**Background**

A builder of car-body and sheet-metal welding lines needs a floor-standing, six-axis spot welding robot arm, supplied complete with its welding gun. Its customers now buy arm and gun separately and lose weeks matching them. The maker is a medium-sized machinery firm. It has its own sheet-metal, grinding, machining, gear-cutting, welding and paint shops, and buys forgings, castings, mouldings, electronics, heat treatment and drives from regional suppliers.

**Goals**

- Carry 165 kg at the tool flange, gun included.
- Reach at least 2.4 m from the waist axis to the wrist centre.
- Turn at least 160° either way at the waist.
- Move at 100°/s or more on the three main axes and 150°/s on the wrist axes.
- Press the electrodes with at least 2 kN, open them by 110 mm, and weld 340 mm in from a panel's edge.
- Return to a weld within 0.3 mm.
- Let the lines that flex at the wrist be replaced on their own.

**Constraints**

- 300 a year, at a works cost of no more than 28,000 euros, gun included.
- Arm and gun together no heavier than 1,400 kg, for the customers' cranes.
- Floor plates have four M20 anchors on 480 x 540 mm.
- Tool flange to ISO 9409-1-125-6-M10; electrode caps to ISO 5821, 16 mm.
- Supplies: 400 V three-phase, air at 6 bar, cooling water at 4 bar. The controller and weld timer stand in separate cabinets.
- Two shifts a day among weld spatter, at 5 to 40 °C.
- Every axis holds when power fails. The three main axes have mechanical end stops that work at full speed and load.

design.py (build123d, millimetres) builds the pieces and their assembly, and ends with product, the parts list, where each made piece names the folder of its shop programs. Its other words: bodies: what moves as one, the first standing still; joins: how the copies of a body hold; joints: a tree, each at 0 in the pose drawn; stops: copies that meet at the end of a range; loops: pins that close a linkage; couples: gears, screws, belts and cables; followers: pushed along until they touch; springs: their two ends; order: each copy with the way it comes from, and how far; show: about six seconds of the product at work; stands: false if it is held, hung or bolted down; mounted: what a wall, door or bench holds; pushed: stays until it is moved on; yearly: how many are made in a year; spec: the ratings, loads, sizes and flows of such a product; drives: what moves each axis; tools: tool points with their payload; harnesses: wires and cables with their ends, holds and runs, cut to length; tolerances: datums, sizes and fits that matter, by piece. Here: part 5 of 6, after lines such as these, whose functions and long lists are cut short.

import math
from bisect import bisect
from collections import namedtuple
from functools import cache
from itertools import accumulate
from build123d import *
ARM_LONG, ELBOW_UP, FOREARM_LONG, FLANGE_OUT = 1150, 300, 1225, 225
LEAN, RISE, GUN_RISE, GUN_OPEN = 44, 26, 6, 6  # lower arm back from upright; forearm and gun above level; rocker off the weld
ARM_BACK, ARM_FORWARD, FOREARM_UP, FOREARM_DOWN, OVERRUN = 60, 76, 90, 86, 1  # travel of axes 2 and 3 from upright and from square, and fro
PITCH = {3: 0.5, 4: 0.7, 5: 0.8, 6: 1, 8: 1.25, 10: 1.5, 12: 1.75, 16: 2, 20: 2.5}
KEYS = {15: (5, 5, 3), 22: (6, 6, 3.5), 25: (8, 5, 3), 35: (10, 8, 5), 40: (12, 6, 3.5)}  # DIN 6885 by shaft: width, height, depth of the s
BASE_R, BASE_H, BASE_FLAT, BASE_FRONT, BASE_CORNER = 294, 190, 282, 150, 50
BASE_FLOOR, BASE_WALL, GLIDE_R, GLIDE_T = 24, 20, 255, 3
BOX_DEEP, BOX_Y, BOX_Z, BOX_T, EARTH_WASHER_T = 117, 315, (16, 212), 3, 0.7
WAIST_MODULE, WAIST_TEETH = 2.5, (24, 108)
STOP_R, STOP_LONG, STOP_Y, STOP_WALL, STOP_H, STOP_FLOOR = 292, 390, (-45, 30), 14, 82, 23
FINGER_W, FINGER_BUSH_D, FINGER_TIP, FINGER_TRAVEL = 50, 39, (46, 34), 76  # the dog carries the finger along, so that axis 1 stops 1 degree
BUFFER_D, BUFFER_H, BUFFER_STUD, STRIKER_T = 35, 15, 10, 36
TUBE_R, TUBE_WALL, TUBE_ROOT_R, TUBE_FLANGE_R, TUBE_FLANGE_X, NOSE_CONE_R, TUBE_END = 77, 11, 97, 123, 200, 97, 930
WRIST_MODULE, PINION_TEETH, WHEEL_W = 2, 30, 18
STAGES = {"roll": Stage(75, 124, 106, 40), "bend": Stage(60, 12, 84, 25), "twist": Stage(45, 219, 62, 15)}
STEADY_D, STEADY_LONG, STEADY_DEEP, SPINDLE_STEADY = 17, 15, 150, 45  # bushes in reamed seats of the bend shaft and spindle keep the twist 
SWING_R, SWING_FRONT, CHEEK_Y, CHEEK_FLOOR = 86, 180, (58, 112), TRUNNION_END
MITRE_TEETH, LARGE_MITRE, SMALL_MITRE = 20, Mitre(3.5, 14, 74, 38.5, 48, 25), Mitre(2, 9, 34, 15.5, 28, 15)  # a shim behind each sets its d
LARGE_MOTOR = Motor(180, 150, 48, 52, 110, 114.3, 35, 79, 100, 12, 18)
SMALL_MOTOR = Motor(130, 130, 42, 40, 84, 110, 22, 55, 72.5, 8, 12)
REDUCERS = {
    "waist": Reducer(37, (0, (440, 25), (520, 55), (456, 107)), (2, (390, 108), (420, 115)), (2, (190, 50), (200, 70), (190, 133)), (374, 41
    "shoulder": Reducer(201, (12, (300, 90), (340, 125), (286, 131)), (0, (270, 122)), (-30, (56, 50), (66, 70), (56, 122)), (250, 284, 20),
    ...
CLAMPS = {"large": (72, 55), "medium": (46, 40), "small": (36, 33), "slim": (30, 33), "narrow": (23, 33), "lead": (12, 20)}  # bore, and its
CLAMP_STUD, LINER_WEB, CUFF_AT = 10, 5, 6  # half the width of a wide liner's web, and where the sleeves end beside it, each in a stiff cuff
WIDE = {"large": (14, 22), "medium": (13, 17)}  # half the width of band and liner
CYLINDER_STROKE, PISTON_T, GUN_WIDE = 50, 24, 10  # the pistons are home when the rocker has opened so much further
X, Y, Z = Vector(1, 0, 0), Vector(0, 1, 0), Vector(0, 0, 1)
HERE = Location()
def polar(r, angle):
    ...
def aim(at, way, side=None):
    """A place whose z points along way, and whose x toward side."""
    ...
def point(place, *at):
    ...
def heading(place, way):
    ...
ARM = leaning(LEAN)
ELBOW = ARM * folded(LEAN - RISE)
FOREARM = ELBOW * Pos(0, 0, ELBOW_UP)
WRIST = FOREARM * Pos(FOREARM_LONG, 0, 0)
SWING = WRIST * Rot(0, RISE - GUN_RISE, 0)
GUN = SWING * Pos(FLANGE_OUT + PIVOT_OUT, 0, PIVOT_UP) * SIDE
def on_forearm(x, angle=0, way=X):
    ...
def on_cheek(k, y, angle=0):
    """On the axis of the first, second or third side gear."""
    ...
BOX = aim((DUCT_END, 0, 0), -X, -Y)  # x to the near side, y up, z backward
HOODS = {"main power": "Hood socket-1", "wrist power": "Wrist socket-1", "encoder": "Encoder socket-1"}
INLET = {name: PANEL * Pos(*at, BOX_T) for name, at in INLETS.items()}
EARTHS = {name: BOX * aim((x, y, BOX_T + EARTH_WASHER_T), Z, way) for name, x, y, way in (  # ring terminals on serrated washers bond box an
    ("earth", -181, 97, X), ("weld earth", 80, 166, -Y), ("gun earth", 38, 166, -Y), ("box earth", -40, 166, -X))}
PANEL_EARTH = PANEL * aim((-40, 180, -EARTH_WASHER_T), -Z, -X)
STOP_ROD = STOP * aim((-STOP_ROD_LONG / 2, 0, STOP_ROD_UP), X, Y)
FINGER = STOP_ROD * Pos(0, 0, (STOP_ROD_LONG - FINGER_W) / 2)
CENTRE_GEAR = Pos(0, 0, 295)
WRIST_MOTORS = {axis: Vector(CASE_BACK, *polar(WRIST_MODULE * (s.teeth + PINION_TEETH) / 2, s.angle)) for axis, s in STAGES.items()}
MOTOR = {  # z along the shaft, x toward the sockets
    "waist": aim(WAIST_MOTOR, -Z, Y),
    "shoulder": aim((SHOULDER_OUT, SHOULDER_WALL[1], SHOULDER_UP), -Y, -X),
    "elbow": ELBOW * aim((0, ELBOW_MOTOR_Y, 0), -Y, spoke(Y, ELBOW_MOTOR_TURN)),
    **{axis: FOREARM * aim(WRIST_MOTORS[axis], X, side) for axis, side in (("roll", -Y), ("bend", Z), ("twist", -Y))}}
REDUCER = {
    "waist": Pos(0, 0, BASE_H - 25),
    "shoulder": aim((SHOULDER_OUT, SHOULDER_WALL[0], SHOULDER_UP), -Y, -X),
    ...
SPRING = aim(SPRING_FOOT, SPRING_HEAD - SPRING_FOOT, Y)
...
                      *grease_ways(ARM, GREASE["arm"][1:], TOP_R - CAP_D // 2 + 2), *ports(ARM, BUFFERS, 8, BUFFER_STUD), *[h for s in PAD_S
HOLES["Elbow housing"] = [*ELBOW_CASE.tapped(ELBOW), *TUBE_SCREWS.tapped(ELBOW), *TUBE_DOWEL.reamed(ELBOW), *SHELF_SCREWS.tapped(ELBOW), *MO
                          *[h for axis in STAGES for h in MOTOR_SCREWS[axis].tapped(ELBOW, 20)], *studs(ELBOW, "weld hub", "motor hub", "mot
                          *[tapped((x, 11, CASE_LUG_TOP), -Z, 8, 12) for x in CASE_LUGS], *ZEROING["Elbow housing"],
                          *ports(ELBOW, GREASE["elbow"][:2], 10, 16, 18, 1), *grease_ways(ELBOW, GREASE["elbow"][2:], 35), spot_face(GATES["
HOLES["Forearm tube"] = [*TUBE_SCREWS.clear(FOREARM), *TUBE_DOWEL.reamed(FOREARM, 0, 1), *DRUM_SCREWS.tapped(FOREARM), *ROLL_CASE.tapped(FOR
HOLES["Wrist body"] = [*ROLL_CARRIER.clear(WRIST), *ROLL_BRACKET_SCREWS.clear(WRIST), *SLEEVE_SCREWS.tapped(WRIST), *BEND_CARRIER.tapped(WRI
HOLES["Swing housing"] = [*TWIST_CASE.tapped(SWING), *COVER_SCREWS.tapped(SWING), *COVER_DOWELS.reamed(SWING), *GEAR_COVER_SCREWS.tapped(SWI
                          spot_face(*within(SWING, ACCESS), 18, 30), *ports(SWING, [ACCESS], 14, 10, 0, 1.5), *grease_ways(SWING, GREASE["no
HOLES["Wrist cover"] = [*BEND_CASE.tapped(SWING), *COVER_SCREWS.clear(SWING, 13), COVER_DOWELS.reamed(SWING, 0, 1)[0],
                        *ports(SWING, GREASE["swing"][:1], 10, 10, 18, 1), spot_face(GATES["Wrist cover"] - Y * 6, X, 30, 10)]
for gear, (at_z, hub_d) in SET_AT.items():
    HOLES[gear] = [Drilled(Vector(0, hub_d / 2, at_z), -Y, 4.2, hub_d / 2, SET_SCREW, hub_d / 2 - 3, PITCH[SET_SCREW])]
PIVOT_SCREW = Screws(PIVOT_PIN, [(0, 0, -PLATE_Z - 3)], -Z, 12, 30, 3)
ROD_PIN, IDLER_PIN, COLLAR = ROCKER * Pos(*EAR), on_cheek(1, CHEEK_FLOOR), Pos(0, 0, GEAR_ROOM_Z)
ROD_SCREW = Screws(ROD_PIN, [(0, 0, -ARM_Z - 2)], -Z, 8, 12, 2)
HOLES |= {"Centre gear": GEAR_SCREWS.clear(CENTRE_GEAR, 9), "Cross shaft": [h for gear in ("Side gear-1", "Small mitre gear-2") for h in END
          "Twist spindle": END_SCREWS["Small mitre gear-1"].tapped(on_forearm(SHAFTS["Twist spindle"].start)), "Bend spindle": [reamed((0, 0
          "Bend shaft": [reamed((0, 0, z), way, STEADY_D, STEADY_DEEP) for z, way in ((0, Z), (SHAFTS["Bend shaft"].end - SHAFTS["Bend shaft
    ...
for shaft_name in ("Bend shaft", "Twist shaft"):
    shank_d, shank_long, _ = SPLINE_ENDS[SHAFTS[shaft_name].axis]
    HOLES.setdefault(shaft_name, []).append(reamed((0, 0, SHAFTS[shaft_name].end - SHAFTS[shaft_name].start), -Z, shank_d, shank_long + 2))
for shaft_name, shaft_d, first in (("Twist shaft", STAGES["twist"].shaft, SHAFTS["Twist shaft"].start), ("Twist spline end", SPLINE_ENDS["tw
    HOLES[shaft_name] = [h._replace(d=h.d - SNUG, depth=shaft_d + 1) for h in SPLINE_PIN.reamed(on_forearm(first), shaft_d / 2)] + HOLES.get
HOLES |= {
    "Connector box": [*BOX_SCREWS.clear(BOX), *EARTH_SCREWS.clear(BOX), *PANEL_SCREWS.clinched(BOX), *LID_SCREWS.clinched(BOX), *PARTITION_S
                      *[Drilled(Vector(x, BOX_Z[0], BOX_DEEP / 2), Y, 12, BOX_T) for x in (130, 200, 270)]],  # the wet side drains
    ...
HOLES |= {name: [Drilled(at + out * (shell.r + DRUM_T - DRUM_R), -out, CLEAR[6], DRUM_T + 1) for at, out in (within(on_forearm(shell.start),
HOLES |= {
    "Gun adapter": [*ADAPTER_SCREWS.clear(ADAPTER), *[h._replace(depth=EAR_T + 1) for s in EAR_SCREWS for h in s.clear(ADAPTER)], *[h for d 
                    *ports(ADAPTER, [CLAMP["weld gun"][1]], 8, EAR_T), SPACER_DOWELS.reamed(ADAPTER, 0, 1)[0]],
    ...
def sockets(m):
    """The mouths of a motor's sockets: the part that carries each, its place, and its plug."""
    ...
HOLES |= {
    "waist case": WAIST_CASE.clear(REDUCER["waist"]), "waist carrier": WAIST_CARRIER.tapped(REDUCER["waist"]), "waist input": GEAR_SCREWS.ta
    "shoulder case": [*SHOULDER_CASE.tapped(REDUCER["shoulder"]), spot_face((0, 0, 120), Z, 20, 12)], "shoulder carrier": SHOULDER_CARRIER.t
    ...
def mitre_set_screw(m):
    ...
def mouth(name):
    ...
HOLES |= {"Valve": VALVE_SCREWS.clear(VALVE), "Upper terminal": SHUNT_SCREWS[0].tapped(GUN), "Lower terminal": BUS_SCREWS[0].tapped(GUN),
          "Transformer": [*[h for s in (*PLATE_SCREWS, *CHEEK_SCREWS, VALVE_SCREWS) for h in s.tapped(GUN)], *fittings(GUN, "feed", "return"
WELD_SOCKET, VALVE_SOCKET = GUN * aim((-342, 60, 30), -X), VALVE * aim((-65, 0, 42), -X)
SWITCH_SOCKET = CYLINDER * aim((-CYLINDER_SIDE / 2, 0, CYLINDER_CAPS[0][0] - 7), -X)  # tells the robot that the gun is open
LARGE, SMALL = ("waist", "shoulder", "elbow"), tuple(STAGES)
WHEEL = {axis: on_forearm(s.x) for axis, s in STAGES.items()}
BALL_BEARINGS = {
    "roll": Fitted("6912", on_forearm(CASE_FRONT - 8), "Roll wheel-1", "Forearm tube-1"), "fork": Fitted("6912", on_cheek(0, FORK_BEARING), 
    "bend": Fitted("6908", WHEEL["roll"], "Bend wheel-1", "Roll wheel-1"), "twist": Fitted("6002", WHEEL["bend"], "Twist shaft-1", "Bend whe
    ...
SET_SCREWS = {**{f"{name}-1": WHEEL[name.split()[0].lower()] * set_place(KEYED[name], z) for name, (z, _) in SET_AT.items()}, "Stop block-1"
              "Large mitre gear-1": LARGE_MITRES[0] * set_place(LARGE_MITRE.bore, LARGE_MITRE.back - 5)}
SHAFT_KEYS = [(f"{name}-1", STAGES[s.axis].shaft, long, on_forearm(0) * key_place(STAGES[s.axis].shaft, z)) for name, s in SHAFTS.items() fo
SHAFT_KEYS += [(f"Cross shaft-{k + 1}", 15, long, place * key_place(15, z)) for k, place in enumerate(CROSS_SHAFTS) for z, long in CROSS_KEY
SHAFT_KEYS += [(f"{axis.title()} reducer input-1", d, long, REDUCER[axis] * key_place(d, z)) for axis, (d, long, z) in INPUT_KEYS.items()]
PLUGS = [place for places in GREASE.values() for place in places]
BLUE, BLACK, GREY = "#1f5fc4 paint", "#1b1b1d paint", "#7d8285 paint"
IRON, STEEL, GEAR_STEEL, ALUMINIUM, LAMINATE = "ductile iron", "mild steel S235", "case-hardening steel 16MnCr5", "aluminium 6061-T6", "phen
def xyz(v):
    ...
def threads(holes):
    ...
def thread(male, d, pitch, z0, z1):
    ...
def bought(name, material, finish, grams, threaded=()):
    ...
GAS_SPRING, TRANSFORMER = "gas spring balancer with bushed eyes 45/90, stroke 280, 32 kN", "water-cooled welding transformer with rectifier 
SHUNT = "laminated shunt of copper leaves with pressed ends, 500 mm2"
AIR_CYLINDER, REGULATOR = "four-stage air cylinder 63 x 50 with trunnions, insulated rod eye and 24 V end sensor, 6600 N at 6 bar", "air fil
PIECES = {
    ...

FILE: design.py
    "Waist washer": bought("shaft end washer 8.4 x 45 x 4", "steel", "zinc steel", 48),
    "Roll seal": bought("rotary shaft seal 40 x 55 x 8, type A, nbr", "rubber NBR", "black rubber", 16),
    "Access plug": bought("taper screw plug DIN906 M14x1.5, steel, hexagon socket 7", STEEL, "zinc steel", 9, thread(True, 14, 1.5, 0, -10)),
    "Steady bush": bought("wrapped composite bush 15 x 17 x 15", "mild steel strip with sintered bronze and PTFE lining", "tin-plated steel", 5.7),
    "Sealing cap": bought("sealing end cap 120 x 12, nbr on a steel cup", "rubber NBR", "black rubber", 130), "Rod washer": bought("large washer ISO7093 M8", "steel", "zinc steel", 6),
    "End washer": bought("large washer ISO7093 M6", "steel", "zinc steel", 3), "Pivot washer": bought("large washer ISO7093 M12", "steel", "zinc steel", 22),
    "Earth lock washer": bought("serrated lock washer DIN6798 A 6.4", "steel", "zinc steel", 0.4), "Trunnion bush": bought("plain bush 22 x 25 x 10, bronze", "phosphor bronze", "bronze", 10),
    "Tube seal": bought("rotary shaft seal 110 x 130 x 12, type A, nbr", "rubber NBR", "black rubber", 70),
    "Grease plug": bought("taper screw plug DIN906 M10x1, steel, hexagon socket 5", STEEL, "zinc steel", 4, thread(True, 10, 1, 0, -8)),
    "Water plug": bought("taper screw plug DIN906 M14x1.5, brass, hexagon socket 7", "brass", "brass", 10, thread(True, 14, 1.5, 0, -10)),
    "Buffer": bought("stop buffer 35 x 15, hard polyurethane on a steel plate with M8 stud", "rubber PU", "black rubber", 35, thread(True, 8, PITCH[8], 0, -BUFFER_STUD)),
    "Gas spring body": bought(GAS_SPRING, "steel", BLUE, 15000), "Gas spring rod": bought(GAS_SPRING, "steel", BLUE, 7000),
    "Large mitre gear": bought("hardened and ground mitre gear, module 3.5, 20 teeth, bore 25 with keyway", "steel", "steel", 520, threads(mitre_set_screw(LARGE_MITRE))),
    "Small mitre gear": bought("hardened and ground mitre gear, module 2, 20 teeth, bore 15 with keyway", "steel", "steel", 90, threads(mitre_set_screw(SMALL_MITRE))),
    "Transformer": bought(TRANSFORMER, "aluminium", "#b7b9c0 paint", 24000, threads(HOLES["Transformer"])),
    "Upper terminal": bought(TRANSFORMER, "copper", "copper", 500, threads(HOLES["Upper terminal"])), "Lower terminal": bought(TRANSFORMER, "copper", "copper", 1500, threads(HOLES["Lower terminal"])),
    "Shunt": bought(SHUNT, "copper", "copper", 760) | {"flexible": True}, "Shunt end": bought(SHUNT, "copper", "copper", 320),
    "Electrode cap": bought("electrode cap ISO 5821 F16, CuCr1Zr", "copper", "copper", 28),
    "Cylinder body": bought(AIR_CYLINDER, "aluminium", "anodised aluminium", 4600, threads(fittings(CYLINDER, "closing port", "opening port"))), "Cylinder rod": bought(AIR_CYLINDER, "steel", "chrome", 2200),
    "Valve": bought("solenoid valve 5/2, 24 V 3 W, M12 socket", "aluminium", BLACK, 600, threads(fittings(VALVE, "air", "close", "open")))}


def copies(name, *numbers):
    return [f"{name}-{n}" for n in (range(1, numbers[0] + 1) if len(numbers) == 1 else numbers)]


def motor(axis, *parts):
    size, family = ("Large", LARGE) if axis in LARGE else ("Small", SMALL)
    return [f"{size} motor {part}-{family.index(axis) + 1}" for part in parts or ("stator", "winding", "brake", "encoder")]


def reducer(axis, *parts):
    return [f"{axis.title()} reducer {name}" for part in parts for name in (("case-1", "bearing-1", "bearing-2") if part == "case" else (f"{part}-1",))]


def rings(name):
    number = BALL_BEARINGS[name].number
    k = [n for n, b in BALL_BEARINGS.items() if b.number == number].index(name) + 1
    return [f"Bearing {number} inner ring-{k}", f"Bearing {number} outer ring-{k}"]


def clamp_parts(name):
    size = CLAMP[name][0]
    k = [n for n, c in CLAMP.items() if c[0] == size].index(name) + 1
    like = [n for n, kind in GRIPS.items() if kind == GRIPS.get(name)]
    return [f"{size.title()} clamp band-{k}", f"{size.title()} {GRIPS[name][1]} liner-{like.index(name) + 1}" if like else f"{size.title()} clamp liner-{k}"]


def fitting(name):
    kind = FITTING[name][0]
    return f"{kind.title()} fitting-{[n for n, f in FITTING.items() if f[0] == kind].index(name) + 1}"


# ---- Order of assembly. Each step also says which body its copies move with.
BODIES = {"base": []}


def on(body, *names):
    BODIES.setdefault(body, []).extend(names)
    return list(names)


def put(names, way=None, travel=0):
    return {"put": names} | ({"from": [round(c, 7) for c in way], "travel": travel} if travel else {})


def group(name, way, travel, *steps):
    return [{"group": name, "steps": list(steps)}, put([f"@{name}"], way, travel)]


def screwed(body, *patterns):
    return [put(on(body, *p.names), p.way, p.long + 2) for p in patterns]


def tucked(body, pattern, centre):
    """Screws under an overhang: each is brought in from the side."""
    outward = lambda v: (v - pattern.way * v.dot(pattern.way)).normalized()
    return [{"put": on(body, name), "path": [xyz(pattern.way * (pattern.long + 2)), xyz(outward(place.position - centre.position) * 120)]} for name, place in zip(pattern.names, pattern.places)]


def clamped(body, *names):
    nuts = [put(on(body, f"Jam nut-{JAMMED.index(n) + 1}"), heading(CLAMP[n][1], -Z), 6) for n in names if n in JAMMED]
    return [put(on(body, *clamp_parts(n)), heading(CLAMP[n][1], Z), CLAMP_STUD + 1) for n in names] + nuts


def pinned(body, *patterns):
    return [put(on(body, *p.names), p.way, p.long + 2) for p in patterns]


def clinched(sheet):
    """Into the box, each nut comes by its open back and its middle."""
    way_in = lambda place: [heading(place, Z) * 4] + [point(BOX, 0, sum(BOX_Z) / 2, BOX_DEEP / 2) - point(place, 0, 0, 4), -X * BOX_DEEP] * (sheet == "Connector box-1")
    return [{"put": [f"Clinch nut-{k}"], "path": [xyz(move) for move in way_in(place)]} for k, (name, place) in enumerate(CLINCHED, 1) if name == sheet]


def fitted(body, *names):
    return [put(on(body, fitting(n)), heading(FITTING[n][1], Z), 8) for n in names]


def plugged(body, link):
    return [put(on(body, f"Grease plug-{PLUGS.index(place) + 1}"), heading(place, Z), 10) for place in GREASE[link]]


def locked(body, hub):
    return put(on(body, f"Set screw-{list(SET_SCREWS).index(hub) + 1}"), heading(SET_SCREWS[hub], Z), 24)


def retained(body, gear, *way_in):
    """The washer and the screw that keep a gear on its shaft's end."""
    washer = on(body, f"End washer-{list(GEAR_ENDS).index(gear) + 1}")
    return [{"put": washer, "path": [xyz(move) for move in (heading(GEAR_ENDS[gear], Z) * 15, *way_in)]}, *screwed(body, END_SCREWS[gear])]


def shunted(body, k):
    return [put(on(body, f"Shunt plate-{k + 1}"), -Y, 110), put(on(body, *copies("Spring washer M8", 2 * k + 1, 2 * k + 2)), -Y, 110), *screwed(body, SHUNT_SCREWS[k])]


def keyed(body, shaft, which):
    entry = [e for e in SHAFT_KEYS if e[0] == shaft][which]
    like = [e for e in SHAFT_KEYS if e[1:3] == entry[1:3]]
    return put(on(body, f"Key {KEYS[entry[1]][0]}x{entry[2]}-{like.index(entry) + 1}"), heading(entry[3], Z), 6)


def bearing(name, inner, outer, way, travel=40):
    return put(on(inner, rings(name)[0]) + on(outer, rings(name)[1]), way, travel)


def geared(axis, case, carrier, crank, way, travel):
    return put(on(case, *reducer(axis, "case")) + on(carrier, *reducer(axis, "carrier")) + on(crank, *reducer(axis, "input")), way, travel)


def driven(axis, body):
    shaft, rotor, pinion = heading(MOTOR[axis], Z), f"{axis} rotor", f"{axis.title()} pinion-1"
    steps = [put(on(body, *motor(axis)) + on(rotor, *motor(axis, "rotor"))), put(on(body, *motor(axis, "O-ring")), shaft, 90)]
    if axis in PINION_ENDS:
        washer = f"Shaft washer-{SMALL.index(axis) + 1}" if axis in SMALL else "Waist washer-1"
        steps += [put(on(rotor, pinion), shaft, 80), put(on(rotor, washer), shaft, 50), *screwed(rotor, PINION_SCREWS[axis])]
    return [*group(f"{axis} motor", -shaft, 110, *steps), *screwed(body, MOTOR_SCREWS[axis]), *(screwed(rotor, INPUT_SCREWS[axis]) if axis in INPUT_SCREWS else [])]


def electrode(k, body, side):
    axis, tip = heading(ELECTRODES[k], Z), heading(SHANKS[k], Z)
    arm = group(f"{side} electrode", axis, 90, put(on(body, f"Electrode arm-{k + 1}")), put(on(body, f"Water baffle-{k + 1}"), axis, 145), put(on(body, f"Cooling tube-{k + 1}"), tip, 20),
                put(on(body, f"Electrode post-{k + 1}"), tip, 80), put(on(body, f"Electrode shank-{k + 1}"), tip, 55), put(on(body, f"Electrode cap-{k + 1}"), tip, 15),
                put(on(body, f"Water plug-{k + 1}"), axis, 12), *fitted(body, f"{side} tip"))
    return [*pinned(body, LAP_DOWELS[k]), put(on(body, f"Electrode holder-{k + 1}"), heading(HOLDERS[k], Z), 25), *screwed(body, LAP_SCREWS[k]),
            put(on(body, f"Arm O-ring-{k + 1}"), axis, 90), *arm, *screwed(body, CLAMP_SCREWS[k]), *fitted(body, f"{side} holder")]


FORE, OUT, UP = heading(FOREARM, X), heading(SWING, X), heading(GUN, Y)
ORDER = [
    put(on("base", *copies("Anchor bolt", 4))), put(["Base-1"], Z, 140), put(copies("Anchor washer", 4), Z, 100), put(copies("Anchor nut", 4), Z, 100), put(copies("Anchor nut", 5, 6, 7, 8), Z, 80),
    *[{"put": [f"Glide plate-{k}"], "path": [[0, 0, 22], [-30, side * GLIDE_R / 2, 0], [-600, 0, 0]]} for k, side in ((1, -1), (2, 1))], *screwed("base", GLIDE_SCREWS), *clamped("base", "weld base", "motor base"),
    *group("box", -X, 50, put(["Connector box-1"]), *clinched("Connector box-1"), *group("partition", -X, 120, put(["Partition-1"]), *clinched("Partition-1")), *screwed("base", PARTITION_SCREWS),
           put(["Rating plate-1"], -Y, 10)),
    # The two packs are laid, clamped and earthed while base and box stand open; their free ends are drawn up through the reducer and the turret as these go on
    put(copies("Earth lock washer", len(EARTHS)), -X, 10), *screwed("base", BOX_SCREWS, EARTH_SCREWS),
    # Axis 1
    geared("waist", "base", "turret", "centre gear", Z, 60), *screwed("base", WAIST_CASE),
    *pinned("base", STOP_DOWELS), put(["Stop block-1"], Z, 90), *screwed("base", STOP_SCREWS),
    *group("finger", Z, 70, put(on("finger", "Stop finger-1")), put(on("finger", "Finger bush-1"), heading(FINGER, Z), FINGER_W + 5)),
    put(copies("Crush sleeve", 2), Z, 60), put(["Stop rod-1"], heading(STOP_ROD, -Z), STOP_LONG + 5), locked("base", "Stop block-1"),
    put(on("centre gear", "Centre gear-1"), Z, 20), *screwed("centre gear", GEAR_SCREWS), put(on("centre gear", "Tube seal-1"), Z, 20),
    *group("turret", Z, 200, put(on("turret", "Turret-1")), put(on("turret", "Cable tube-1"), -Z, 100), *screwed("turret", COLLAR_SCREWS), put(on("turret", "Tube liner-1"), Z, 200), *plugged("turret", "turret")),
    *screwed("turret", WAIST_CARRIER), *clamped("turret", "weld waist", "motor waist"), *driven("waist", "turret"),
    *pinned("turret", DOG_DOWEL), put(on("turret", "Waist dog-1"), heading(DOG, Z), 30), *screwed("turret", DOG_SCREWS),
    # Axis 2
    geared("shoulder", "lower arm", "turret", "shoulder rotor", -Y, 170), *screwed("turret", SHOULDER_CARRIER), *driven("shoulder", "turret"),
    *group("lower arm", -Y, 120, put(on("lower arm", "Lower arm-1")), put(on("lower arm", "Sealing cap-1"), Y, 35), *[put(on("lower arm", f"Buffer-{k}"), heading(place, Z), 12) for k, place in enumerate(BUFFERS, 1)],
           *[put(on("lower arm", f"Stop pad-{k}", f"Stop pad plate-{k}"), Y, 90) for k in (1, 2)], *screwed("lower arm", *PAD_SCREWS)),
    *screwed("lower arm", SHOULDER_CASE), *plugged("lower arm", "arm"),
    put(on("balancer", "Gas spring body-1") + on("balancer rod", "Gas spring rod-1"), -Y, 60),  # fitted empty, and charged once it is pinned
    put(on("turret", "Spring pin-1") + on("lower arm", "Spring pin-2"), -Y, 80), *screwed("turret", PIN_SCREWS[0]), *screwed("lower arm", PIN_SCREWS[1]),
    # Axis 3
    *group("elbow", Y, 60, put(on("forearm", "Elbow housing-1")), geared("elbow", "forearm", "lower arm", "elbow rotor", -Y, 120), *screwed("forearm", ELBOW_CASE), *plugged("forearm", "elbow"),
           *driven("elbow", "forearm")), *screwed("lower arm", ELBOW_CARRIER),
    put(on("forearm", "Elbow shelf-1"), heading(SHELF, Z), 20), *screwed("forearm", SHELF_SCREWS), *clamped("forearm", "weld elbow", "motor elbow", "weld hub", "motor hub", "motor cheek"),
    *group("junction", Y, 20, put(on("forearm", "Junction plate-1")), put(on("forearm", "Weld socket-2", "Signal socket-2", *copies("Water bulkhead", 2, 4), "Air bulkhead-1"), FORE, 20),
           put(on("forearm", "Lock nut M40-2", *copies("Lock nut M20", 2, 4, 6), "Lock nut M16-2"), -FORE, 20)), *screwed("forearm", JUNCTION_SCREWS),
    # Axis 4, and the shafts of axes 5 and 6
    put(on("forearm", "Wave washer-1"), FORE, 160), *pinned("forearm", TUBE_DOWEL),
    *group("forearm", FORE, 160,
           put(on("forearm", "Forearm tube-1")), *plugged("forearm", "forearm"),
           *group("roll shaft", -FORE, 800, put(on("roll shaft", "Roll shaft-1")), keyed("roll shaft", "Roll shaft-1", 0), put(on("roll shaft", "Roll wheel-1"), -FORE, 60), locked("roll shaft", "Roll wheel-1"),
                  bearing("roll", "roll shaft", "forearm", FORE, 800)),
           put(on("forearm", "Roll seal-1"), FORE, 100), keyed("roll shaft", "Roll shaft-1", 1),  # the seal goes over the empty keyseat on a thimble
           geared("roll", "forearm", "wrist", "roll shaft", FORE, 60), *screwed("forearm", ROLL_CASE), put(on("forearm", "Zero plate-1"), -Y, 10),
           *group("bend shaft", -FORE, 860, put(on("bend shaft", "Bend shaft-1")), put(on("bend shaft", "Steady bush-1"), -FORE, STEADY_DEEP + 5), put(on("bend shaft", "Steady bush-2"), FORE, STEADY_DEEP + 5),
                  put(on("bend shaft", "Bend spline end-1"), FORE, 45),
                  keyed("bend shaft", "Bend shaft-1", 0), *group("bend wheel", -FORE, 60, put(on("bend shaft", "Bend wheel-1")), bearing("bend", "bend shaft", "roll shaft", FORE, 70)), locked("bend shaft", "Bend wheel-1")),
           *group("twist shaft", -FORE, 900, put(on("twist shaft", "Twist shaft-1")), put(on("twist shaft", "Twist spline end-1"), FORE, 35), *pinned("twist shaft", SPLINE_PIN),
                  bearing("twist", "twist shaft", "bend shaft", -FORE, 65), keyed("twist shaft", "Twist shaft-1", 0),
                  put(on("twist shaft", "Twist wheel-1"), -FORE, 55), locked("twist shaft", "Twist wheel-1"), bearing("tail", "twist shaft", "forearm", -FORE))),
    *screwed("forearm", TUBE_SCREWS),
    *group("drum", FORE, 800, put(on("forearm", "Rear drum-1")), put(on("forearm", "Drum end-1"), -FORE, 10), put(on("forearm", "Front drum-1"), FORE, 30),
           *[put(on("forearm", f"{piece}-{k}"), heading(place, way), 20) for k, place in enumerate(LAP_BOLTS, 1) for piece, way in (("Button screw", -Z), ("Nut M6", Z))]),
    *screwed("forearm", DRUM_SCREWS),
    {"put": on("forearm", *clamp_parts("weld drum")), "path": [xyz(heading(FOREARM, -Z) * (CLAMP_STUD + 0.5)), xyz(FORE * 490), xyz(heading(FOREARM, -Z) * 100)]},
    *driven("roll", "forearm"), *driven("bend", "forearm"), *driven("twist", "forearm"),
    # The wrist is built and shimmed on the bench. It plugs onto the two splines, and comes off again, at its flange
    *group("wrist", FORE, 60,
           put(on("wrist", "Wrist body-1")), *plugged("wrist", "wrist"),
           *group("cross shaft", Y, 80, put(on("cross shaft", "Cross shaft-1")), bearing("cross 1 inner", "cross shaft", "wrist", -Y), bearing("cross 1 outer", "cross shaft", "wrist", Y),
                  put(on("cross shaft", "Small shim-2"), -Y, 25), keyed("cross shaft", "Cross shaft-1", 0)),
           put(on("wrist", "Circlip-1"), Y, 25), put(on("cross shaft", "Small mitre gear-2"), -Y, 100), *retained("cross shaft", "Small mitre gear-2"),
           *group("cartridge", -FORE, 260,
                  put(on("bend shaft", "Bend spindle-1")), put(on("bend shaft", "Steady bush-3"), -FORE, SPINDLE_STEADY + 5), put(on("bend shaft", "Bend muff-1"), -FORE, 30),
                  *group("sleeve", FORE, 220, put(on("wrist", "Bearing sleeve-1")), bearing("sleeve rear", "bend shaft", "wrist", -FORE, 70), bearing("sleeve front", "bend shaft", "wrist", FORE)),
                  put(on("bend shaft", "Large shim-1"), FORE, 30), keyed("bend shaft", "Bend spindle-1", 0),
                  *group("outer mitre", FORE, 30, put(on("bend shaft", "Large mitre gear-1")), put(on("bend shaft", "Needle sleeve-1"), FORE, 30), put(on("bend shaft", "Needle bearing-1"), FORE, 30)),
                  locked("bend shaft", "Large mitre gear-1"),
                  *group("twist spindle", -FORE, 290, put(on("twist shaft", "Twist spindle-1")), put(on("twist shaft", "Small shim-5"), -FORE, 25), put(on("twist shaft", "Twist muff-1"), -FORE, 25)),
                  put(on("twist shaft", "Thrust bearing-1"), FORE, 30), put(on("twist shaft", "Small shim-1"), FORE, 25), keyed("twist shaft", "Twist spindle-1", 0),
                  put(on("twist shaft", "Small mitre gear-1"), FORE, 30), *retained("twist shaft", "Small mitre gear-1")), *screwed("wrist", SLEEVE_SCREWS),
           *group("swing", Y, 50,
                  put(on("swing", "Swing housing-1")), put(on("swing", "Idler pin-1"), Y, 50), put(on("swing", "Fork seal-1"), Y, 60),
                  *group("nose shaft", Y, 100, put(on("nose shaft", "Cross shaft-2")), bearing("cross 2 inner", "nose shaft", "swing", -Y), bearing("cross 2 outer", "nose shaft", "swing", Y),
                         put(on("nose shaft", "Small shim-3"), -Y, 25), keyed("nose shaft", "Cross shaft-2", 0)),
                  put(on("swing", "Circlip-2"), Y, 35), *pinned("swing", COVER_DOWELS),
                  {"put": on("nose shaft", "Small mitre gear-3"), "path": [xyz(Y * -25), xyz(OUT * 100)]}, *retained("nose shaft", "Small mitre gear-3", OUT * 100), put(on("swing", "Access plug-1"), -Y, 70), *plugged("swing", "nose"),
                  # The dowels of axis 6 are pressed in on the bench, with an anvil behind carrier, flange and spacer, so that no bearing takes the force
                  *group("twist reducer", OUT, 70, geared("twist", "swing", "gun", "twist input", OUT, 0), *pinned("gun", CARRIER_DOWEL), put(on("twist input", "Small shim-4"), -OUT, 25),
                         keyed("twist input", "Twist reducer input-1", 0), put(on("twist input", "Small mitre gear-4"), -OUT, 25), *retained("twist input", "Small mitre gear-4")),
                  *screwed("swing", TWIST_CASE)),
           bearing("fork", "wrist", "swing", Y, 50), put(on("wrist", "Fork circlip-1"), Y, 35),
           keyed("cross shaft", "Cross shaft-1", 1), keyed("nose shaft", "Cross shaft-2", 1), put(on("swing", "Thrust washer-1"), Y, 30),
           put(on("cross shaft", "Side gear-1") + on("nose shaft", "Side gear-2"), Y, 35), *group("idler", Y, 30, put(on("idler", "Idler gear-1")), put(on("idler", "Needle bearing-2"), Y, 20)),
           put(on("swing", "Thrust washer-2"), Y, 15), *retained("cross shaft", "Side gear-1"), *retained("swing", "Idler gear-1"), *retained("nose shaft", "Side gear-2"),
           put(on("swing", "Gear cover-1"), Y, 20), *screwed("swing", GEAR_COVER_SCREWS), *clamped("swing", "weld swing"),

           *group("bend reducer", -Y, 70, geared("bend", "swing", "wrist", "bend input", Y, 0), put(on("bend input", "Large shim-2"), Y, 40), keyed("bend input", "Bend reducer input-1", 0),
                  put(on("bend input", "Large mitre gear-2"), Y, 40), put(on("bend input", "Mitre washer-1"), Y, 20), *screwed("bend input", BEND_SCREW)),
           *screwed("wrist", BEND_CARRIER), put(on("swing", "Wrist cover-1"), -Y, 50), *tucked("swing", BEND_CASE, WRIST), *screwed("swing", COVER_SCREWS), *plugged("swing", "swing"),
           *group("tool flange", OUT, 20, put(on("gun", "Tool flange-1")), put(on("gun", "Flange dowel-1"), OUT, 20)), *screwed("gun", TWIST_CARRIER)),
    *tucked("wrist", ROLL_CARRIER, WRIST),
    {"group": "roll bracket", "steps": [put(on("wrist", "Roll bracket-1")), *clamped("wrist", "weld roll", "weld mouth", "weld neck")]},
    {"put": ["@roll bracket"], "path": [xyz(FORE * 120), xyz(heading(FOREARM, Y - Z) * 150)]}, *screwed("wrist", ROLL_BRACKET_SCREWS),
    # Gun
    *group("gun spacer", OUT, 20, put(on("gun", "Gun spacer-1")), *pinned("gun", SPACER_DOWELS)), *screwed("gun", FLANGE_SCREWS), *clamped("gun", "weld far", "weld near"),
    put(on("gun", "Gun adapter-1"), OUT, 20), *screwed("gun", ADAPTER_SCREWS),
    *group("gun", OUT, 100,
           put(on("gun", "Transformer-1", "Upper terminal-1", "Lower terminal-1")), *fitted("gun", "feed", "return", "upper feed", "upper return", "lower feed", "lower return"),
           put(on("gun", "Valve-1"), UP, 20), *screwed("gun", VALVE_SCREWS), *fitted("gun", "air", "close", "open"),
           put(on("gun", "Side plate-1"), -Y, 20), put(on("gun", "Side plate-2"), Y, 20), *screwed("gun", *PLATE_SCREWS),
           put(on("gun", "Far cheek-1"), Y, 20), *pinned("gun", CHEEK_DOWELS[1]), *screwed("gun", CHEEK_SCREWS[1]), put(on("gun", "Trunnion bush-2"), Y, 20),
           *group("cylinder", -Y, 30, put(on("cylinder", "Cylinder body-1") + on("piston", "Cylinder rod-1")), *fitted("cylinder", "closing port", "opening port")),
           put(on("gun", "Pivot lug-2"), -Y, 20), *pinned("gun", LUG_DOWELS[1]), put(on("gun", "Insulating block-2"), -Y, 20),
           *group("fixed arm", -Y, 60, put(on("gun", "Fixed arm-1")), put(on("gun", *copies("Bolt sleeve", 4)), -Y, 45), *pinned("gun", ARM_DOWELS), *electrode(0, "gun", "lower")),
           put(on("gun", "Insulating block-1"), -Y, 25), put(on("gun", "Pivot lug-1"), -Y, 20), *pinned("gun", LUG_DOWELS[0]), put(on("gun", "Near cheek-1"), -Y, 30), *pinned("gun", CHEEK_DOWELS[0]),
           put(on("gun", *copies("Spring washer M12", 4)), -Y, 10), *screwed("gun", FORK_SCREWS), put(on("gun", *copies("Spring washer M12", 5, 6, 7, 8)), Y, 25), put(on("gun", *copies("Nut M12", 4)), Y, 20),
           # The transformer floats on its screws until the bus bar has drawn its terminal level with the arm; then they are tightened
           put(on("gun", "Bus bar-1"), -UP, 20), put(on("gun", *copies("Spring washer M10", 4)), -UP, 20), *screwed("gun", *BUS_SCREWS, CHEEK_SCREWS[0]),
           put(on("gun", "Trunnion bush-1"), -Y, 20), put(on("gun", "Shunt-1", "Shunt end-1") + on("rocker", "Shunt end-2"), UP, 10), *shunted("gun", 0),
           *group("rocker", OUT, 130, put(on("rocker", "Rocker-1")), put(on("rocker", "Pivot bush-1"), -Y, 25), put(on("rocker", "Pivot bush-2"), Y, 25), *electrode(1, "rocker", "upper")),
           put(on("gun", "Pivot pin-1"), Y, 150), put(on("gun", "Pivot washer-1"), -Y, 20), *screwed("gun", PIVOT_SCREW),
           put(on("rocker", "Rod pin-1"), -Y, 45), put(on("rocker", "Rod washer-1"), Y, 20), *screwed("rocker", ROD_SCREW), *shunted("rocker", 1)),
    *pinned("gun", *EAR_DOWELS), *screwed("gun", *EAR_SCREWS),
    *[{"put": on("gun", *copies("Nut M12", *range(first, first + 4))), "path": [xyz(side * 20), xyz(OUT * 30), xyz(UP * -220)]} for first, side in ((5, Y), (9, -Y))], *clamped("gun", "weld gun", "weld side"),
    # Guides for the packs
    put(on("turret", "Turret guard-1"), -Y, 220), *screwed("turret", GUARD_SCREWS), *clamped("turret", "weld guard", "motor guard", "weld loop", "motor loop"),
    put(on("turret", "Pack stay-1"), Z, 10), *screwed("turret", STAY_SCREWS), *clamped("turret", "motor stay"),
    *group("rail", -Y, 180, put(on("lower arm", "Pack rail-1")), *clamped("lower arm", "weld low", "motor low", "weld high", "motor high")), *screwed("lower arm", RAIL_SCREWS),
    # The panel is plugged and piped before it closes the box
    *group("panel", -X, 60, put(["Connector panel-1"]), put([f"Earth lock washer-{len(EARTHS) + 1}"], X, 10), put(copies("Standoff", 4), -X, 15), put(["Battery board-1"], X, 20), *screwed("base", BOARD_SCREWS, PANEL_EARTH_SCREW),
           put([*HOODS.values(), "Weld socket-1", "Signal socket-1", *copies("Water bulkhead", 1, 3)], -X, 20), put(["Air regulator-1", "Regulator bowl-1"], -X, 20),
           put(["Lock nut M40-1", *copies("Lock nut M20", 1, 3, 5), "Lock nut M16-1"], X, 20), *screwed("base", *SOCKET_SCREWS)), *screwed("base", PANEL_SCREWS),
    put(["Box lid-1"], Z, 20), *screwed("base", LID_SCREWS)]

FLOATING = ("roll", "fork", "bend", "tail")  # these outer rings slide in H7 seats: the thin-section bearings keep their clearance, and the tail bearing follows its wave washer
PRESSED = [("Tube seal-1", "Centre gear-1"), ("Sealing cap-1", "Lower arm-1"), ("Idler pin-1", "Swing housing-1"), ("Flange dowel-1", "Tool flange-1"),
           ("Tube liner-1", "Cable tube-1"), ("Roll seal-1", "Forearm tube-1"), ("Fork seal-1", "Swing housing-1"), ("Needle sleeve-1", "Large mitre gear-1"), ("Needle bearing-1", "Needle sleeve-1"),
           ("Needle bearing-2", "Idler gear-1"), ("Finger bush-1", "Stop finger-1"), ("Steady bush-3", "Bend spindle-1"), *[(f"{axis} spline end-1", f"{axis} shaft-1") for axis in ("Bend", "Twist")],
           *[(name, "Bend shaft-1") for name in copies("Steady bush", 2)], ("Trunnion bush-1", "Near cheek-1"), ("Trunnion bush-2", "Far cheek-1"),
           *[pair for p in (STOP_DOWELS, DOG_DOWEL, TUBE_DOWEL, SPLINE_PIN, COVER_DOWELS, CARRIER_DOWEL, SPACER_DOWELS, ARM_DOWELS, *CHEEK_DOWELS, *LUG_DOWELS, *EAR_DOWELS, *LAP_DOWELS) for pair in zip(p.names, p.into)],
           *[(f"Clinch nut-{k}", sheet) for k, (sheet, _) in enumerate(CLINCHED, 1)],
           *[(name, "Connector panel-1") for name in copies("Standoff", 4)], *[(name, "Rocker-1") for name in copies("Pivot bush", 2)],
           *[(f"Electrode shank-{k}", f"Electrode {other}-{k}") for k in (1, 2) for other in ("post", "cap")],  # shank and cap sit on self-locking tapers, and are twisted off when worn
           *[pair for name, b in BALL_BEARINGS.items() for pair in zip(rings(name), [b.shaft] if name in FLOATING else [b.shaft, b.housing])]]


# Where both dowels of a pair stand in round holes, these run through the outer piece, and are finish-reamed through all pieces of the joint at once; the pieces then stay together
REAMED_TOGETHER = [("Base", "Stop block"), ("Gun adapter", "Side plate"), ("Near cheek", "Pivot lug"), ("Far cheek", "Pivot lug"), ("Pivot lug", "Insulating block"),
                   ("Insulating block", "Fixed arm"), ("Fixed arm", "Electrode holder"), ("Rocker", "Electrode holder")]


def joint(name, parent, child, place, axis=Z, span=None, kind="hinge"):
    return {"name": name, "type": kind, "on": parent, "moves": child, "at": xyz(place.position), "axis": [round(c, 7) for c in heading(place, axis)]} | ({"range": list(span)} if span else {})


def couple(follows, drive, ratio, follower, driver):
    return {"follows": follows, "drive": drive, "ratio": ratio, "between": [follower, driver]}


def reduction(follows, axis, way, output):
    return couple(follows, axis, way * REDUCERS[axis].ratio, f"{axis.title()} reducer input-1", f"{axis.title()} reducer {output}-1") | {"unit": True}


SAG, DIP = LEAN - RISE, RISE - GUN_RISE
JOINTS = [  # the six ranges are the controller's; axes 1 to 3 meet their stops just beyond them
    joint("waist", "base", "turret", Pos(0, 0, BASE_H), Z, (-180, 180)), joint("shoulder", "turret", "lower arm", ARM, Y, (LEAN - ARM_BACK, LEAN + ARM_FORWARD)),
    joint("elbow", "lower arm", "forearm", ELBOW, Y, (-FOREARM_UP - SAG, FOREARM_DOWN - SAG)), joint("roll", "forearm", "wrist", on_forearm(TUBE_END), Z, (-205, 205)),
    joint("bend", "wrist", "swing", WRIST, Y, (-125 - DIP, 125 - DIP)), joint("twist", "swing", "gun", SWING * Pos(SWING_FRONT, 0, 0), X, (-200, 200)),
    joint("gun", "gun", "rocker", GUN, Z, (-GUN_OPEN, GUN_WIDE)), joint("trunnion", "gun", "cylinder", CYLINDER, X), joint("piston", "cylinder", "piston", CYLINDER, kind="slide"),
    joint("balancer", "turret", "balancer", SPRING, X), joint("balancer rod", "balancer", "balancer rod", SPRING * Pos(0, 0, 600), kind="slide"),
    joint("centre gear", "turret", "centre gear", CENTRE_GEAR), joint("finger", "base", "finger", FINGER * Pos(0, 0, FINGER_W / 2), Z, (-FINGER_TRAVEL, FINGER_TRAVEL), "slide"),
    *[joint(f"{axis} rotor", "turret" if axis in ("waist", "shoulder") else "forearm", f"{axis} rotor", MOTOR[axis]) for axis in MOTOR],
    joint("roll shaft", "forearm", "roll shaft", WHEEL["roll"]), joint("bend shaft", "forearm", "bend shaft", WHEEL["roll"]), joint("twist shaft", "forearm", "twist shaft", WHEEL["bend"]),
    joint("bend input", "wrist", "bend input", REDUCER["bend"]), joint("cross shaft", "swing", "cross shaft", on_cheek(0, CHEEK_Y[0])), joint("idler", "swing", "idler", IDLER_PIN),
    joint("nose shaft", "swing", "nose shaft", on_cheek(2, CHEEK_Y[0])), joint("twist input", "swing", "twist input", REDUCER["twist"])]
COUPLES = [
    reduction("centre gear", "waist", -1, "carrier"), couple("waist rotor", "centre gear", WAIST_TEETH[1] / WAIST_TEETH[0], "Waist pinion-1", "Centre gear-1"),
    reduction("shoulder rotor", "shoulder", -1, "case"), reduction("elbow rotor", "elbow", 1, "carrier"),
    reduction("roll shaft", "roll", -1, "carrier"), couple("roll rotor", "roll shaft", -STAGES["roll"].teeth / PINION_TEETH, "Roll pinion-1", "Roll wheel-1"),
    reduction("bend input", "bend", 1, "case"),
    reduction("twist input", "twist", -1, "carrier"), couple("nose shaft", "twist input", -1, "Small mitre gear-3", "Small mitre gear-4"),
    couple("idler", "nose shaft", -1, "Idler gear-1", "Side gear-2"), couple("cross shaft", "idler", -1, "Side gear-1", "Idler gear-1"),
    couple("bend shaft", "bend input", -1, "Large mitre gear-1", "Large mitre gear-2"), couple("twist shaft", "cross shaft", 1, "Small mitre gear-1", "Small mitre gear-2"),
    couple("bend rotor", "bend shaft", -STAGES["bend"].teeth / PINION_TEETH, "Bend pinion-1", "Bend wheel-1"),
    couple("twist rotor", "twist shaft", -STAGES["twist"].teeth / PINION_TEETH, "Twist pinion-1", "Twist wheel-1")]

# ---- Wiring. The controller and the weld timer stand in their own cabinets; their cables end at the connector panel.
# Every rail has its breaker or fuse in the cabinet that feeds it.
# 400 V three-phase, from six servo drives: main socket (40 A pins) to motors 1 to 3, 18 A when they hold full load (23 A rated) on 4 mm2; wrist socket (16 A pins) to motors 4 to 6, 7 A on 1.5 mm2.
# 24 V brake rail, from the controller's safety relays: wrist socket to each brake, 1 A. An emergency stop cuts the drives and drops these brakes.
# 5 V and serial data, from the drives: encoder socket to each encoder, 0.2 A. 3.6 V back-up, from the battery board, 35 uA each: it joins each cable in a double crimp at that socket.
# All three are twisted pairs under one screen, which goes to the encoder's frame pin, and by a pin of its own to its drive's frame earth.
# 500 V at 1 kHz, from the weld timer: weld socket to the transformer, 50 A over the duty cycle, on sheathed 16 mm2. Its 16 mm2 earth also bonds base, box and panel.
# 24 V, from the weld timer: signal socket to the valve, 0.13 A, to the cylinder's sensor, and through the transformer's thermostat. Air at 6 bar; cooling water at 4 bar, 12 l/min.
HOSE_BORE = {8: 5.5, 12: 9}
FREE_LENGTHS = {  # of each run, by the hold or end that it leads to
    "air": 300, "air front": 235, "air panel": 325, "air rear": 195, "arm fork": 180, "battery": 375, "bend encoder": 330, "bend power": 420, "closing port": 385, "earth": 155,
    "elbow brake": 270, "elbow cuff": 142, "elbow encoder": 290, "elbow fork": 145, "elbow power": 255, "encoder": 140, "feed": 245, "feed front": 225, "feed panel": 230, "feed rear": 185,
    "gun cuff": 112, "gun earth": 135, "gun fork": 185, "inner cuff": 60, "lower holder": 420, "lower tip": 610, "main power": 165, "motor base": 115, "motor cheek": 475, "motor elbow": 560,
    "motor guard": 420, "motor high": 480, "motor hub": 465, "motor loop": 305, "motor low": 740, "motor stay": 595, "motor waist": 960, "opening port": 235, "panel earth": 220,
    "rear fork": 250, "return": 250, "return front": 230, "return panel": 230, "return rear": 185, "roll encoder": 215, "roll power": 285, "sensor": 220, "shoulder brake": 125,
    "shoulder encoder": 190, "shoulder fork": 190, "shoulder power": 105, "signal front": 210, "signal panel": 155, "signal rear": 200, "transformer": 115, "turret cuff": 101,
    "turret fork": 120, "twist encoder": 225, "twist power": 250, "upper holder": 440, "upper tip": 610, "valve": 230, "valve fork": 104, "waist brake": 145, "waist encoder": 190,
    "waist fork": 230, "waist power": 145, "weld base": 103, "weld drum": 270, "weld earth": 135, "weld elbow": 620, "weld far": 275, "weld front": 160, "weld guard": 970, "weld gun": 700,
    "weld high": 588, "weld hub": 270, "weld loop": 200, "weld low": 700, "weld mouth": 150, "weld near": 66, "weld neck": 305, "weld panel": 104, "weld rear": 150, "weld roll": 1035,
    "weld side": 220, "weld swing": 420, "weld waist": 960, "wrist fork": 220, "wrist power": 130}


def at(frame, *places):
    return [xyz(point(frame, *p)) for p in places]


def end(copy, by, place, **more):
    return {"on": copy, "by": by, "at": xyz(place.position), "out": xyz(heading(place, Z)), "row": xyz(heading(place, Y)), **more}


def inlet(name, copy, by, deep=16, **more):
    return end(copy, by, INLET[name] * aim((0, 0, -deep), -Z), **more)


def earthed(name):
    return end(EARTH_SCREWS.names[list(EARTHS).index(name)], "ring M6", EARTHS[name] * aim((0, 0, 0), X, Y))


def hose_end(name):
    return end(fitting(name), "fitting", mouth(name))


def held(*starts):
    holds = {}
    for name, (size, place) in CLAMP.items():
        if name.startswith(starts):
            onward = CUFF_AT * (-1 if name in ("motor loop", "motor elbow") else 1)
            for hold, x in [(name, 0)] + [(f"{name} in", -onward), (f"{name} out", onward)] * (size in WIDE):
                holds[hold] = {"by": clamp_parts(name)[1]} | fork(place, (x, 0, CLAMPS[size][1]), X)
    return holds


def gripped(harness):
    """Adds the short, braided runs through the liners' webs."""
    return harness | {"runs": harness["runs"] + [{"via": [f"{name} in", CUFF_AT, name, CUFF_AT, f"{name} out"], "cover": "braid"} for name in harness["holds"] if name in GRIPS]}


def fork(frame, place, along):
    return {"at": xyz(point(frame, *place)), "along": xyz(heading(frame, Vector(along).normalized()))}


def run(start, stop, points=(), cover=None, d=0):
    via = [start + " out" * (start in GRIPS), FREE_LENGTHS[stop] - CUFF_AT * len({start, stop} & set(GRIPS)), *points, stop + " in" * (stop in GRIPS)]
    return {"via": via} | ({"cover": cover} if cover else {}) | ({"cover": f"{cover} {d}", "d": d} if d else {})


def hose(colour, d, start, stop):
    return {"kind": f"{colour} PU hose {d}x{HOSE_BORE[d]}", "d": d, "from": start, "to": stop}


def weld_cores(start, stop):
    return [{"kind": "1x16 sheathed flex robot cable 1000 V", "d": 9, "from": start, "to": stop, "cores": [[net, pin, pin, colour, 50]]} for net, pin, colour in (("WELD_U", "1", "black"), ("WELD_V", "2", "brown"))]


def waist_loop(side):
    """A turn round the floor of the base and up the cable tube, long enough for the twist of axis 1."""
    return at(HERE, *[(x, side * y, z) for x, y, z in ((-90, 60, 70), (-10, 160, 55), (100, 175, 50), (170, 100, 50), (110, 28, 60), (12, 22, 150), (0, 22, 300))])


def motor_size(axis):
    return LARGE_MOTOR if axis in LARGE else SMALL_MOTOR


def motor_wires(k, axis):
    net, (size, amps) = axis.upper(), (4, 18) if axis in LARGE else (1.5, 7)
    phases = [[f"{phase}_{net}", f"{'main' if axis in LARGE else 'wrist'} power.{4 * (k % 3) + pin}", f"{axis} power.{pin}", f"{size} mm2 PTFE 600 V {colour}", amps * (phase != "PE")]
              for pin, (phase, colour) in enumerate((("U", "red"), ("V", "white"), ("PE", "green-yellow"), ("W", "black")), 1)]
    brake = [[f"BRAKE{pole}_{net}", f"wrist power.{12 + 2 * k + pin}", f"{axis} brake.{pin}" if axis in LARGE else f"{axis} power.{4 + pin}", "AWG20 PTFE 600 V yellow", 1] for pin, pole in ((1, "A"), (2, "B"))]
    battery = [[name, f"battery.{2 * k + pin}", f"encoder.{7 * k + 4 + pin}", f"AWG24 PTFE 600 V {colour}"] for pin, name, colour in ((1, f"BAT_{net}", "orange"), (2, "GND", "grey"))]
    return phases + brake + battery


def encoder_cable(k, axis):
    net = axis.upper()
    cores = ((f"5V_{net}", "red", 0.2), (f"0V_{net}", "black", 0.2), (f"DATA+_{net}", "blue", 0.02), (f"DATA-_{net}", "white", 0.02), (f"BAT_{net}", "orange", 0), ("GND", "grey", 0), (f"SCREEN_{net}", "drain", 0))
    return {"kind": "3x2x0.25 screened robot cable 600 V", "d": 5, "from": "encoder", "to": f"{axis} encoder",
            "cores": [[name, str(len(cores) * k + pin), str(pin), colour, amps] for pin, (name, colour, amps) in enumerate(cores, 1)]}


def from_base(harness):
    """Laid into the open base; what lies above the base is clamped and plugged once the arm and its guides stand."""
    later = lambda spots: {name: spot | {"after": RAIL_SCREWS.names[0]} if "by" in spot and spot["at"][2] > BOX_Z[1] else spot for name, spot in spots.items()}
    return harness | {"after": BOX_SCREWS.names[0], "ends": later(harness["ends"]), "holds": later(harness.get("holds", {}))}


THIN, MIDDLE, THICK = (CLAMPS[size][0] - 2 for size in ("small", "medium", "large"))
MOTOR_HARNESS = {
    "name": "Motors",
    "ends": {**{name: inlet(name, copy, f"heavy-duty {pins}", 12, amps=amps, keyed="coding pins") for (name, copy), (pins, amps) in zip(HOODS.items(), ((13, 40), (24, 16), (42, 10)))},
             "battery": {"board": "Battery board-1", "ref": "J1"}, "earth": earthed("earth"),
             **{f"{axis} {name}": end(motor(axis, part)[0], plug, MOTOR[axis] * place, keyed="coded inserts") for axis in MOTOR for name, (part, place, plug) in sockets(motor_size(axis)).items()}},
    "holds": held("motor") | {
        "motor inlet": fork(HERE, (-275, 55, 88), (1, -0.3, 0)), "turret fork": fork(HERE, (35, 75, 520), (-0.2, 1, 0.6)), "waist fork": fork(HERE, (-70, 235, 545), (-1, 0, 0)),
        "shoulder fork": fork(HERE, (35, 225, 620), (0.3, 1, 0.4)), "arm fork": fork(ELBOW, (-95, -265, 275), (-0.3, 1, 0.6)), "wrist fork": fork(ELBOW, (-255, -150, 330), (-1, 0.8, 0)),
        "elbow fork": fork(ELBOW, (275, 190, 160), (1, 0.5, 0))},
    "runs": [
        *[run("motor inlet", name, cover="braid") for name in HOODS], run("encoder", "battery", at(BOX, (-20, 50, 25), (-130, 38, 30), (-220, 60, 40)), "twisted"),
        run("motor inlet", "earth", at(HERE, (-352, 135, 97))), run("motor inlet", "motor base", cover="braid"), run("motor base", "motor waist", waist_loop(1), "braid"),
        run("motor waist", "turret fork", cover="braid"), run("turret fork", "waist fork", at(HERE, (10, 190, 545)), "braid"), run("turret fork", "shoulder fork", cover="braid"),
        run("turret fork", "motor stay", at(HERE, (-10, 145, 500), (-150, 140, 440), (-320, 70, 425)), "grey sleeve", MIDDLE), run("motor stay", "motor guard", at(HERE, (-320, -215, 385)), "grey sleeve", MIDDLE),
        run("motor guard", "motor loop", at(GUARD, (40, 325, 45)), "grey sleeve", MIDDLE), run("motor loop", "motor low", at(GUARD, (300, 490, 75), (320, 640, 90), (215, 775, 92)), "grey sleeve", MIDDLE),
        run("motor low", "motor high", cover="sleeve", d=MIDDLE), run("motor high", "motor elbow", at(RAIL, (1000, 18, 48), (1150, 60, 50)), "grey sleeve", MIDDLE),
        run("motor elbow", "arm fork", cover="grey sleeve", d=MIDDLE), run("arm fork", "wrist fork", cover="braid"),
        run("wrist fork", "motor hub", at(ELBOW, (-300, -90, 230), (-235, -30, 70)), "braid"), run("motor hub", "motor cheek", at(ELBOW, (-150, 128, 60), (0, 135, 145)), "braid"), run("motor cheek", "elbow fork", cover="braid"),
        *[run(f"{axis} fork", f"{axis} {name}", at(MOTOR[axis] * place, (0, 0, 205)) * (axis == "elbow"), "braid") for axis in LARGE for name, (_, place, _) in sockets(LARGE_MOTOR).items()],
        *[run("wrist fork", f"{axis} encoder", at(ELBOW, (-315, WRIST_MOTORS[axis].Y - 30, ELBOW_UP + WRIST_MOTORS[axis].Z)), "braid") for axis in SMALL],
        run("arm fork", "roll power", at(ELBOW, (-150, -225, 350), (-215, -190, 385)), "braid"), run("arm fork", "twist power", at(ELBOW, (-150, -215, 290), (-215, -180, 275)), "braid"),
        run("wrist fork", "bend power", at(ELBOW, (-330, -60, 340), (-270, 70, 400)), "braid")],
    "wires": [wire for k, axis in enumerate(MOTOR) for wire in motor_wires(k, axis)] + [["PE", "main power.13", "earth.1", "4 mm2 PTFE 600 V green-yellow"]],
    "cables": [encoder_cable(k, axis) for k, axis in enumerate(MOTOR)]}
COUPLINGS = {"weld": ("Weld socket-1", "Weld socket-2", "M40 6"), "signal": ("Signal socket-1", "Signal socket-2", "M12 8"), "feed": ("Water bulkhead-1", "Water bulkhead-2", "fitting"),
             "return": ("Water bulkhead-3", "Water bulkhead-4", "fitting"), "air": ("Air regulator-1", "Air bulkhead-1", "fitting")}  # on the panel, on the junction plate, and what plugs in
HOSES = (("blue", 12, "feed"), ("white", 12, "return"), ("green", 8, "air"))
SIGNALS = (("VALVE", "black", 0.13), ("0V", "blue", 0.13), ("THERMOSTAT_1", "white", 0.02), ("THERMOSTAT_2", "grey", 0.02), ("SENSOR_24V", "brown", 0.02), ("SENSOR_0V", "green", 0.02), ("GUN_OPEN", "pink", 0.02))
WELD_EARTH = "16 mm2 flex 600 V green-yellow"
WELD_FEED = {
    "name": "Weld feed",
    "ends": {**{f"{name} panel": inlet(name, copy, by) for name, (copy, _, by) in COUPLINGS.items()}, "weld earth": earthed("weld earth"), "gun earth": earthed("gun earth"),
             **{f"{name} rear": end(copy, by, OUTLET[name] * aim((0, 0, -16), -Z)) for name, (_, copy, by) in COUPLINGS.items()}},
    "holds": held(*[f"weld {name}" for name in ("base", "waist", "guard", "loop", "low", "high", "elbow", "hub")]) | {
        "weld inlet": fork(HERE, (-265, -50, 88), (1, 0.3, 0)), "elbow cuff": fork(ELBOW, (-198, -270, 222), (0, 1, 0)), "inner cuff": fork(ELBOW, (-198, -210, 222), (0, 1, 0)),
        "turret cuff": fork(HERE, (36, -8, 520), (-0.2, 0.35, 1)), "rear fork": fork(ELBOW, (-165, 215, 235), (0.1, 0.45, 1))},
    "runs": [
        run("weld inlet", "weld panel", cover="braid"), run("weld inlet", "signal panel"), run("weld inlet", "feed panel", at(HERE, (-350, -105, 108))), run("weld inlet", "return panel", at(HERE, (-350, -105, 76))),
        run("weld inlet", "air panel", at(HERE, (-345, -125, 130), (-385, -230, 145))), run("weld inlet", "weld earth", at(HERE, (-330, -56, 115))), run("weld inlet", "gun earth", at(HERE, (-330, -20, 115))),
        run("weld inlet", "weld base", cover="braid"), run("weld base", "weld waist", waist_loop(-1), "braid"),
        run("weld waist", "turret cuff", cover="braid"),
        run("turret cuff", "weld guard", at(HERE, (-60, 45, 630), (-200, 35, 640), (-320, -50, 550), (-310, -190, 455), (-200, -268, 400)), "grey sleeve", MIDDLE),
        run("weld guard", "weld loop", cover="sleeve", d=MIDDLE), run("weld loop", "weld low", at(GUARD, (235, 510, 80), (280, 620, 100), (215, 700, 108), (125, 735, 108)), "grey sleeve", THICK),
        run("weld low", "weld high", cover="grey sleeve", d=THICK), run("weld high", "weld elbow", at(RAIL, (1000, 105, 90), (1110, 150, 110)), "grey sleeve", THICK - 14),
        run("weld elbow", "elbow cuff", at(ELBOW, (-190, -328, 200)), "grey sleeve", THICK), run("elbow cuff", "inner cuff", cover="white spiral"), run("inner cuff", "weld hub", at(ELBOW, (-175, -105, 160)), "grey sleeve", THIN),
        run("weld hub", "rear fork", at(ELBOW, (-150, 135, 150)), "sleeve", THIN), *[run("rear fork", f"{name} rear") for name in COUPLINGS]],
    "wires": [["PE", "weld panel.3", "weld earth.1", WELD_EARTH], ["PE", "gun earth.1", "weld rear.3", WELD_EARTH]],
    "cables": [*weld_cores("weld panel", "weld rear"), *[hose(colour, d, f"{name} panel", f"{name} rear") for colour, d, name in HOSES],
               {"kind": "7x0.25 robot cable", "d": 5.5, "from": "signal panel", "to": "signal rear", "cores": [[net, str(pin), str(pin), colour, amps] for pin, (net, colour, amps) in enumerate(SIGNALS, 1)]}]}
PANEL_BOND = {"name": "Panel bond", "ends": {"box earth": earthed("box earth"), "panel earth": end(*PANEL_EARTH_SCREW.names, "ring M6", PANEL_EARTH * aim((0, 0, 0), X, Y))},
              "runs": [run("box earth", "panel earth", at(BOX, (-130, 175, 60)))], "wires": [["PE", "box earth.1", "panel earth.1", WELD_EARTH]]}
WELD_PACK = {
    "name": "Weld pack", "after": RAIL_SCREWS.names[0],
    "ends": {**{f"{name} front": end(copy, by, OUTLET[name] * Pos(0, 0, 10)) for name, (_, copy, by) in COUPLINGS.items()}, "sensor": end("Cylinder body-1", "M8 4", SWITCH_SOCKET),
             "transformer": end("Transformer-1", "M40 6", WELD_SOCKET), "valve": end("Valve-1", "M12 4", VALVE_SOCKET), **{name: hose_end(name) for _, _, name in HOSES}},
    "holds": held(*[f"weld {name}" for name in ("drum", "roll", "mouth", "neck", "swing", "gun", "far", "near", "side")]) | {
        "front fork": fork(FOREARM, (235, 222, -35), (0.8, -0.4, -0.7)), "valve fork": fork(GUN, (-750, 25, -122), (-0.7, 0.7, 0)),
        "gun cuff": fork(GUN, (-822, -35, 138), (1, 0, 0.6)), "gun fork": fork(GUN, (-485, 62, 112), (0.2, 0.6, -1))},
    "runs": [
        *[run("front fork", f"{name} front", cover="braid" * (by != "fitting")) for name, (_, _, by) in COUPLINGS.items()], run("front fork", "weld drum", at(FOREARM, (282, 120, -108)), "sleeve", THIN),
        run("weld drum", "weld roll", at(FOREARM, *[(x, *polar(118, 270 - a)) for x, a in ((285, 45), (285, 90), (310, 140), (380, 185), (465, 200), (550, 185), (620, 140), (648, 90), (648, 45))]), "sleeve", THIN - 4),
        run("weld roll", "weld mouth", cover="sleeve", d=THIN), run("weld mouth", "weld neck", at(FOREARM, (880, 100, -85)), "ties"), run("weld neck", "weld swing", at(WRIST, (-30, 185, -10)), "sleeve", THIN),
        run("weld swing", "weld gun", at(GUN, (-905, -150, -215), (-830, -190, -290), (-740, -205, -245), (-718, -150, -145)), "sleeve", MIDDLE),
        run("weld gun", "valve fork", cover="sleeve", d=THIN), run("valve fork", "air", at(GUN, (-770, 75, -95), (-735, 120, -45), (-670, 110, -20))), run("valve fork", "valve", at(GUN, (-800, 60, -85), (-770, 68, -28))),
        run("valve fork", "sensor", at(GUN, (-785, 90, -135), (-745, 150, -120))),
        run("valve fork", "weld far", at(GUN, (-810, 50, -140), (-850, 0, -145), (-845, -35, -90)), "sleeve", THIN), run("weld far", "weld near", cover="sleeve", d=THIN),
        run("weld near", "gun cuff", cover="grey braid"), run("gun cuff", "weld side", cover="grey sleeve", d=THICK),
        run("weld side", "gun fork", at(GUN, (-530, 0, 140)), "grey sleeve", THICK), run("gun fork", "transformer", cover="braid"),
        run("gun fork", "feed", at(GUN, (-475, 55, 25), (-430, 42, -15))), run("gun fork", "return", at(GUN, (-468, 72, 20), (-420, 66, -38)))],
    "wires": [["PE", "weld front.3", "transformer.3", WELD_EARTH], *[[f"THERMOSTAT_{pin}", f"signal front.{2 + pin}", f"transformer.{3 + pin}", "AWG20 PTFE white", 0.02] for pin in (1, 2)]],
    "cables": [*weld_cores("weld front", "transformer"), *[hose(colour, d, f"{name} front", name) for colour, d, name in HOSES],
               {"kind": "2x0.5 robot cable", "d": 5, "from": "signal front", "to": "valve", "cores": [["VALVE", "1", "4", "black", 0.13], ["0V", "2", "3", "blue", 0.13]]},
               {"kind": "3x0.14 robot cable", "d": 3.5, "from": "signal front", "to": "sensor",
                "cores": [["SENSOR_24V", "5", "1", "brown", 0.02], ["SENSOR_0V", "6", "3", "blue", 0.02], ["GUN_OPEN", "7", "4", "black", 0.02]]}]}
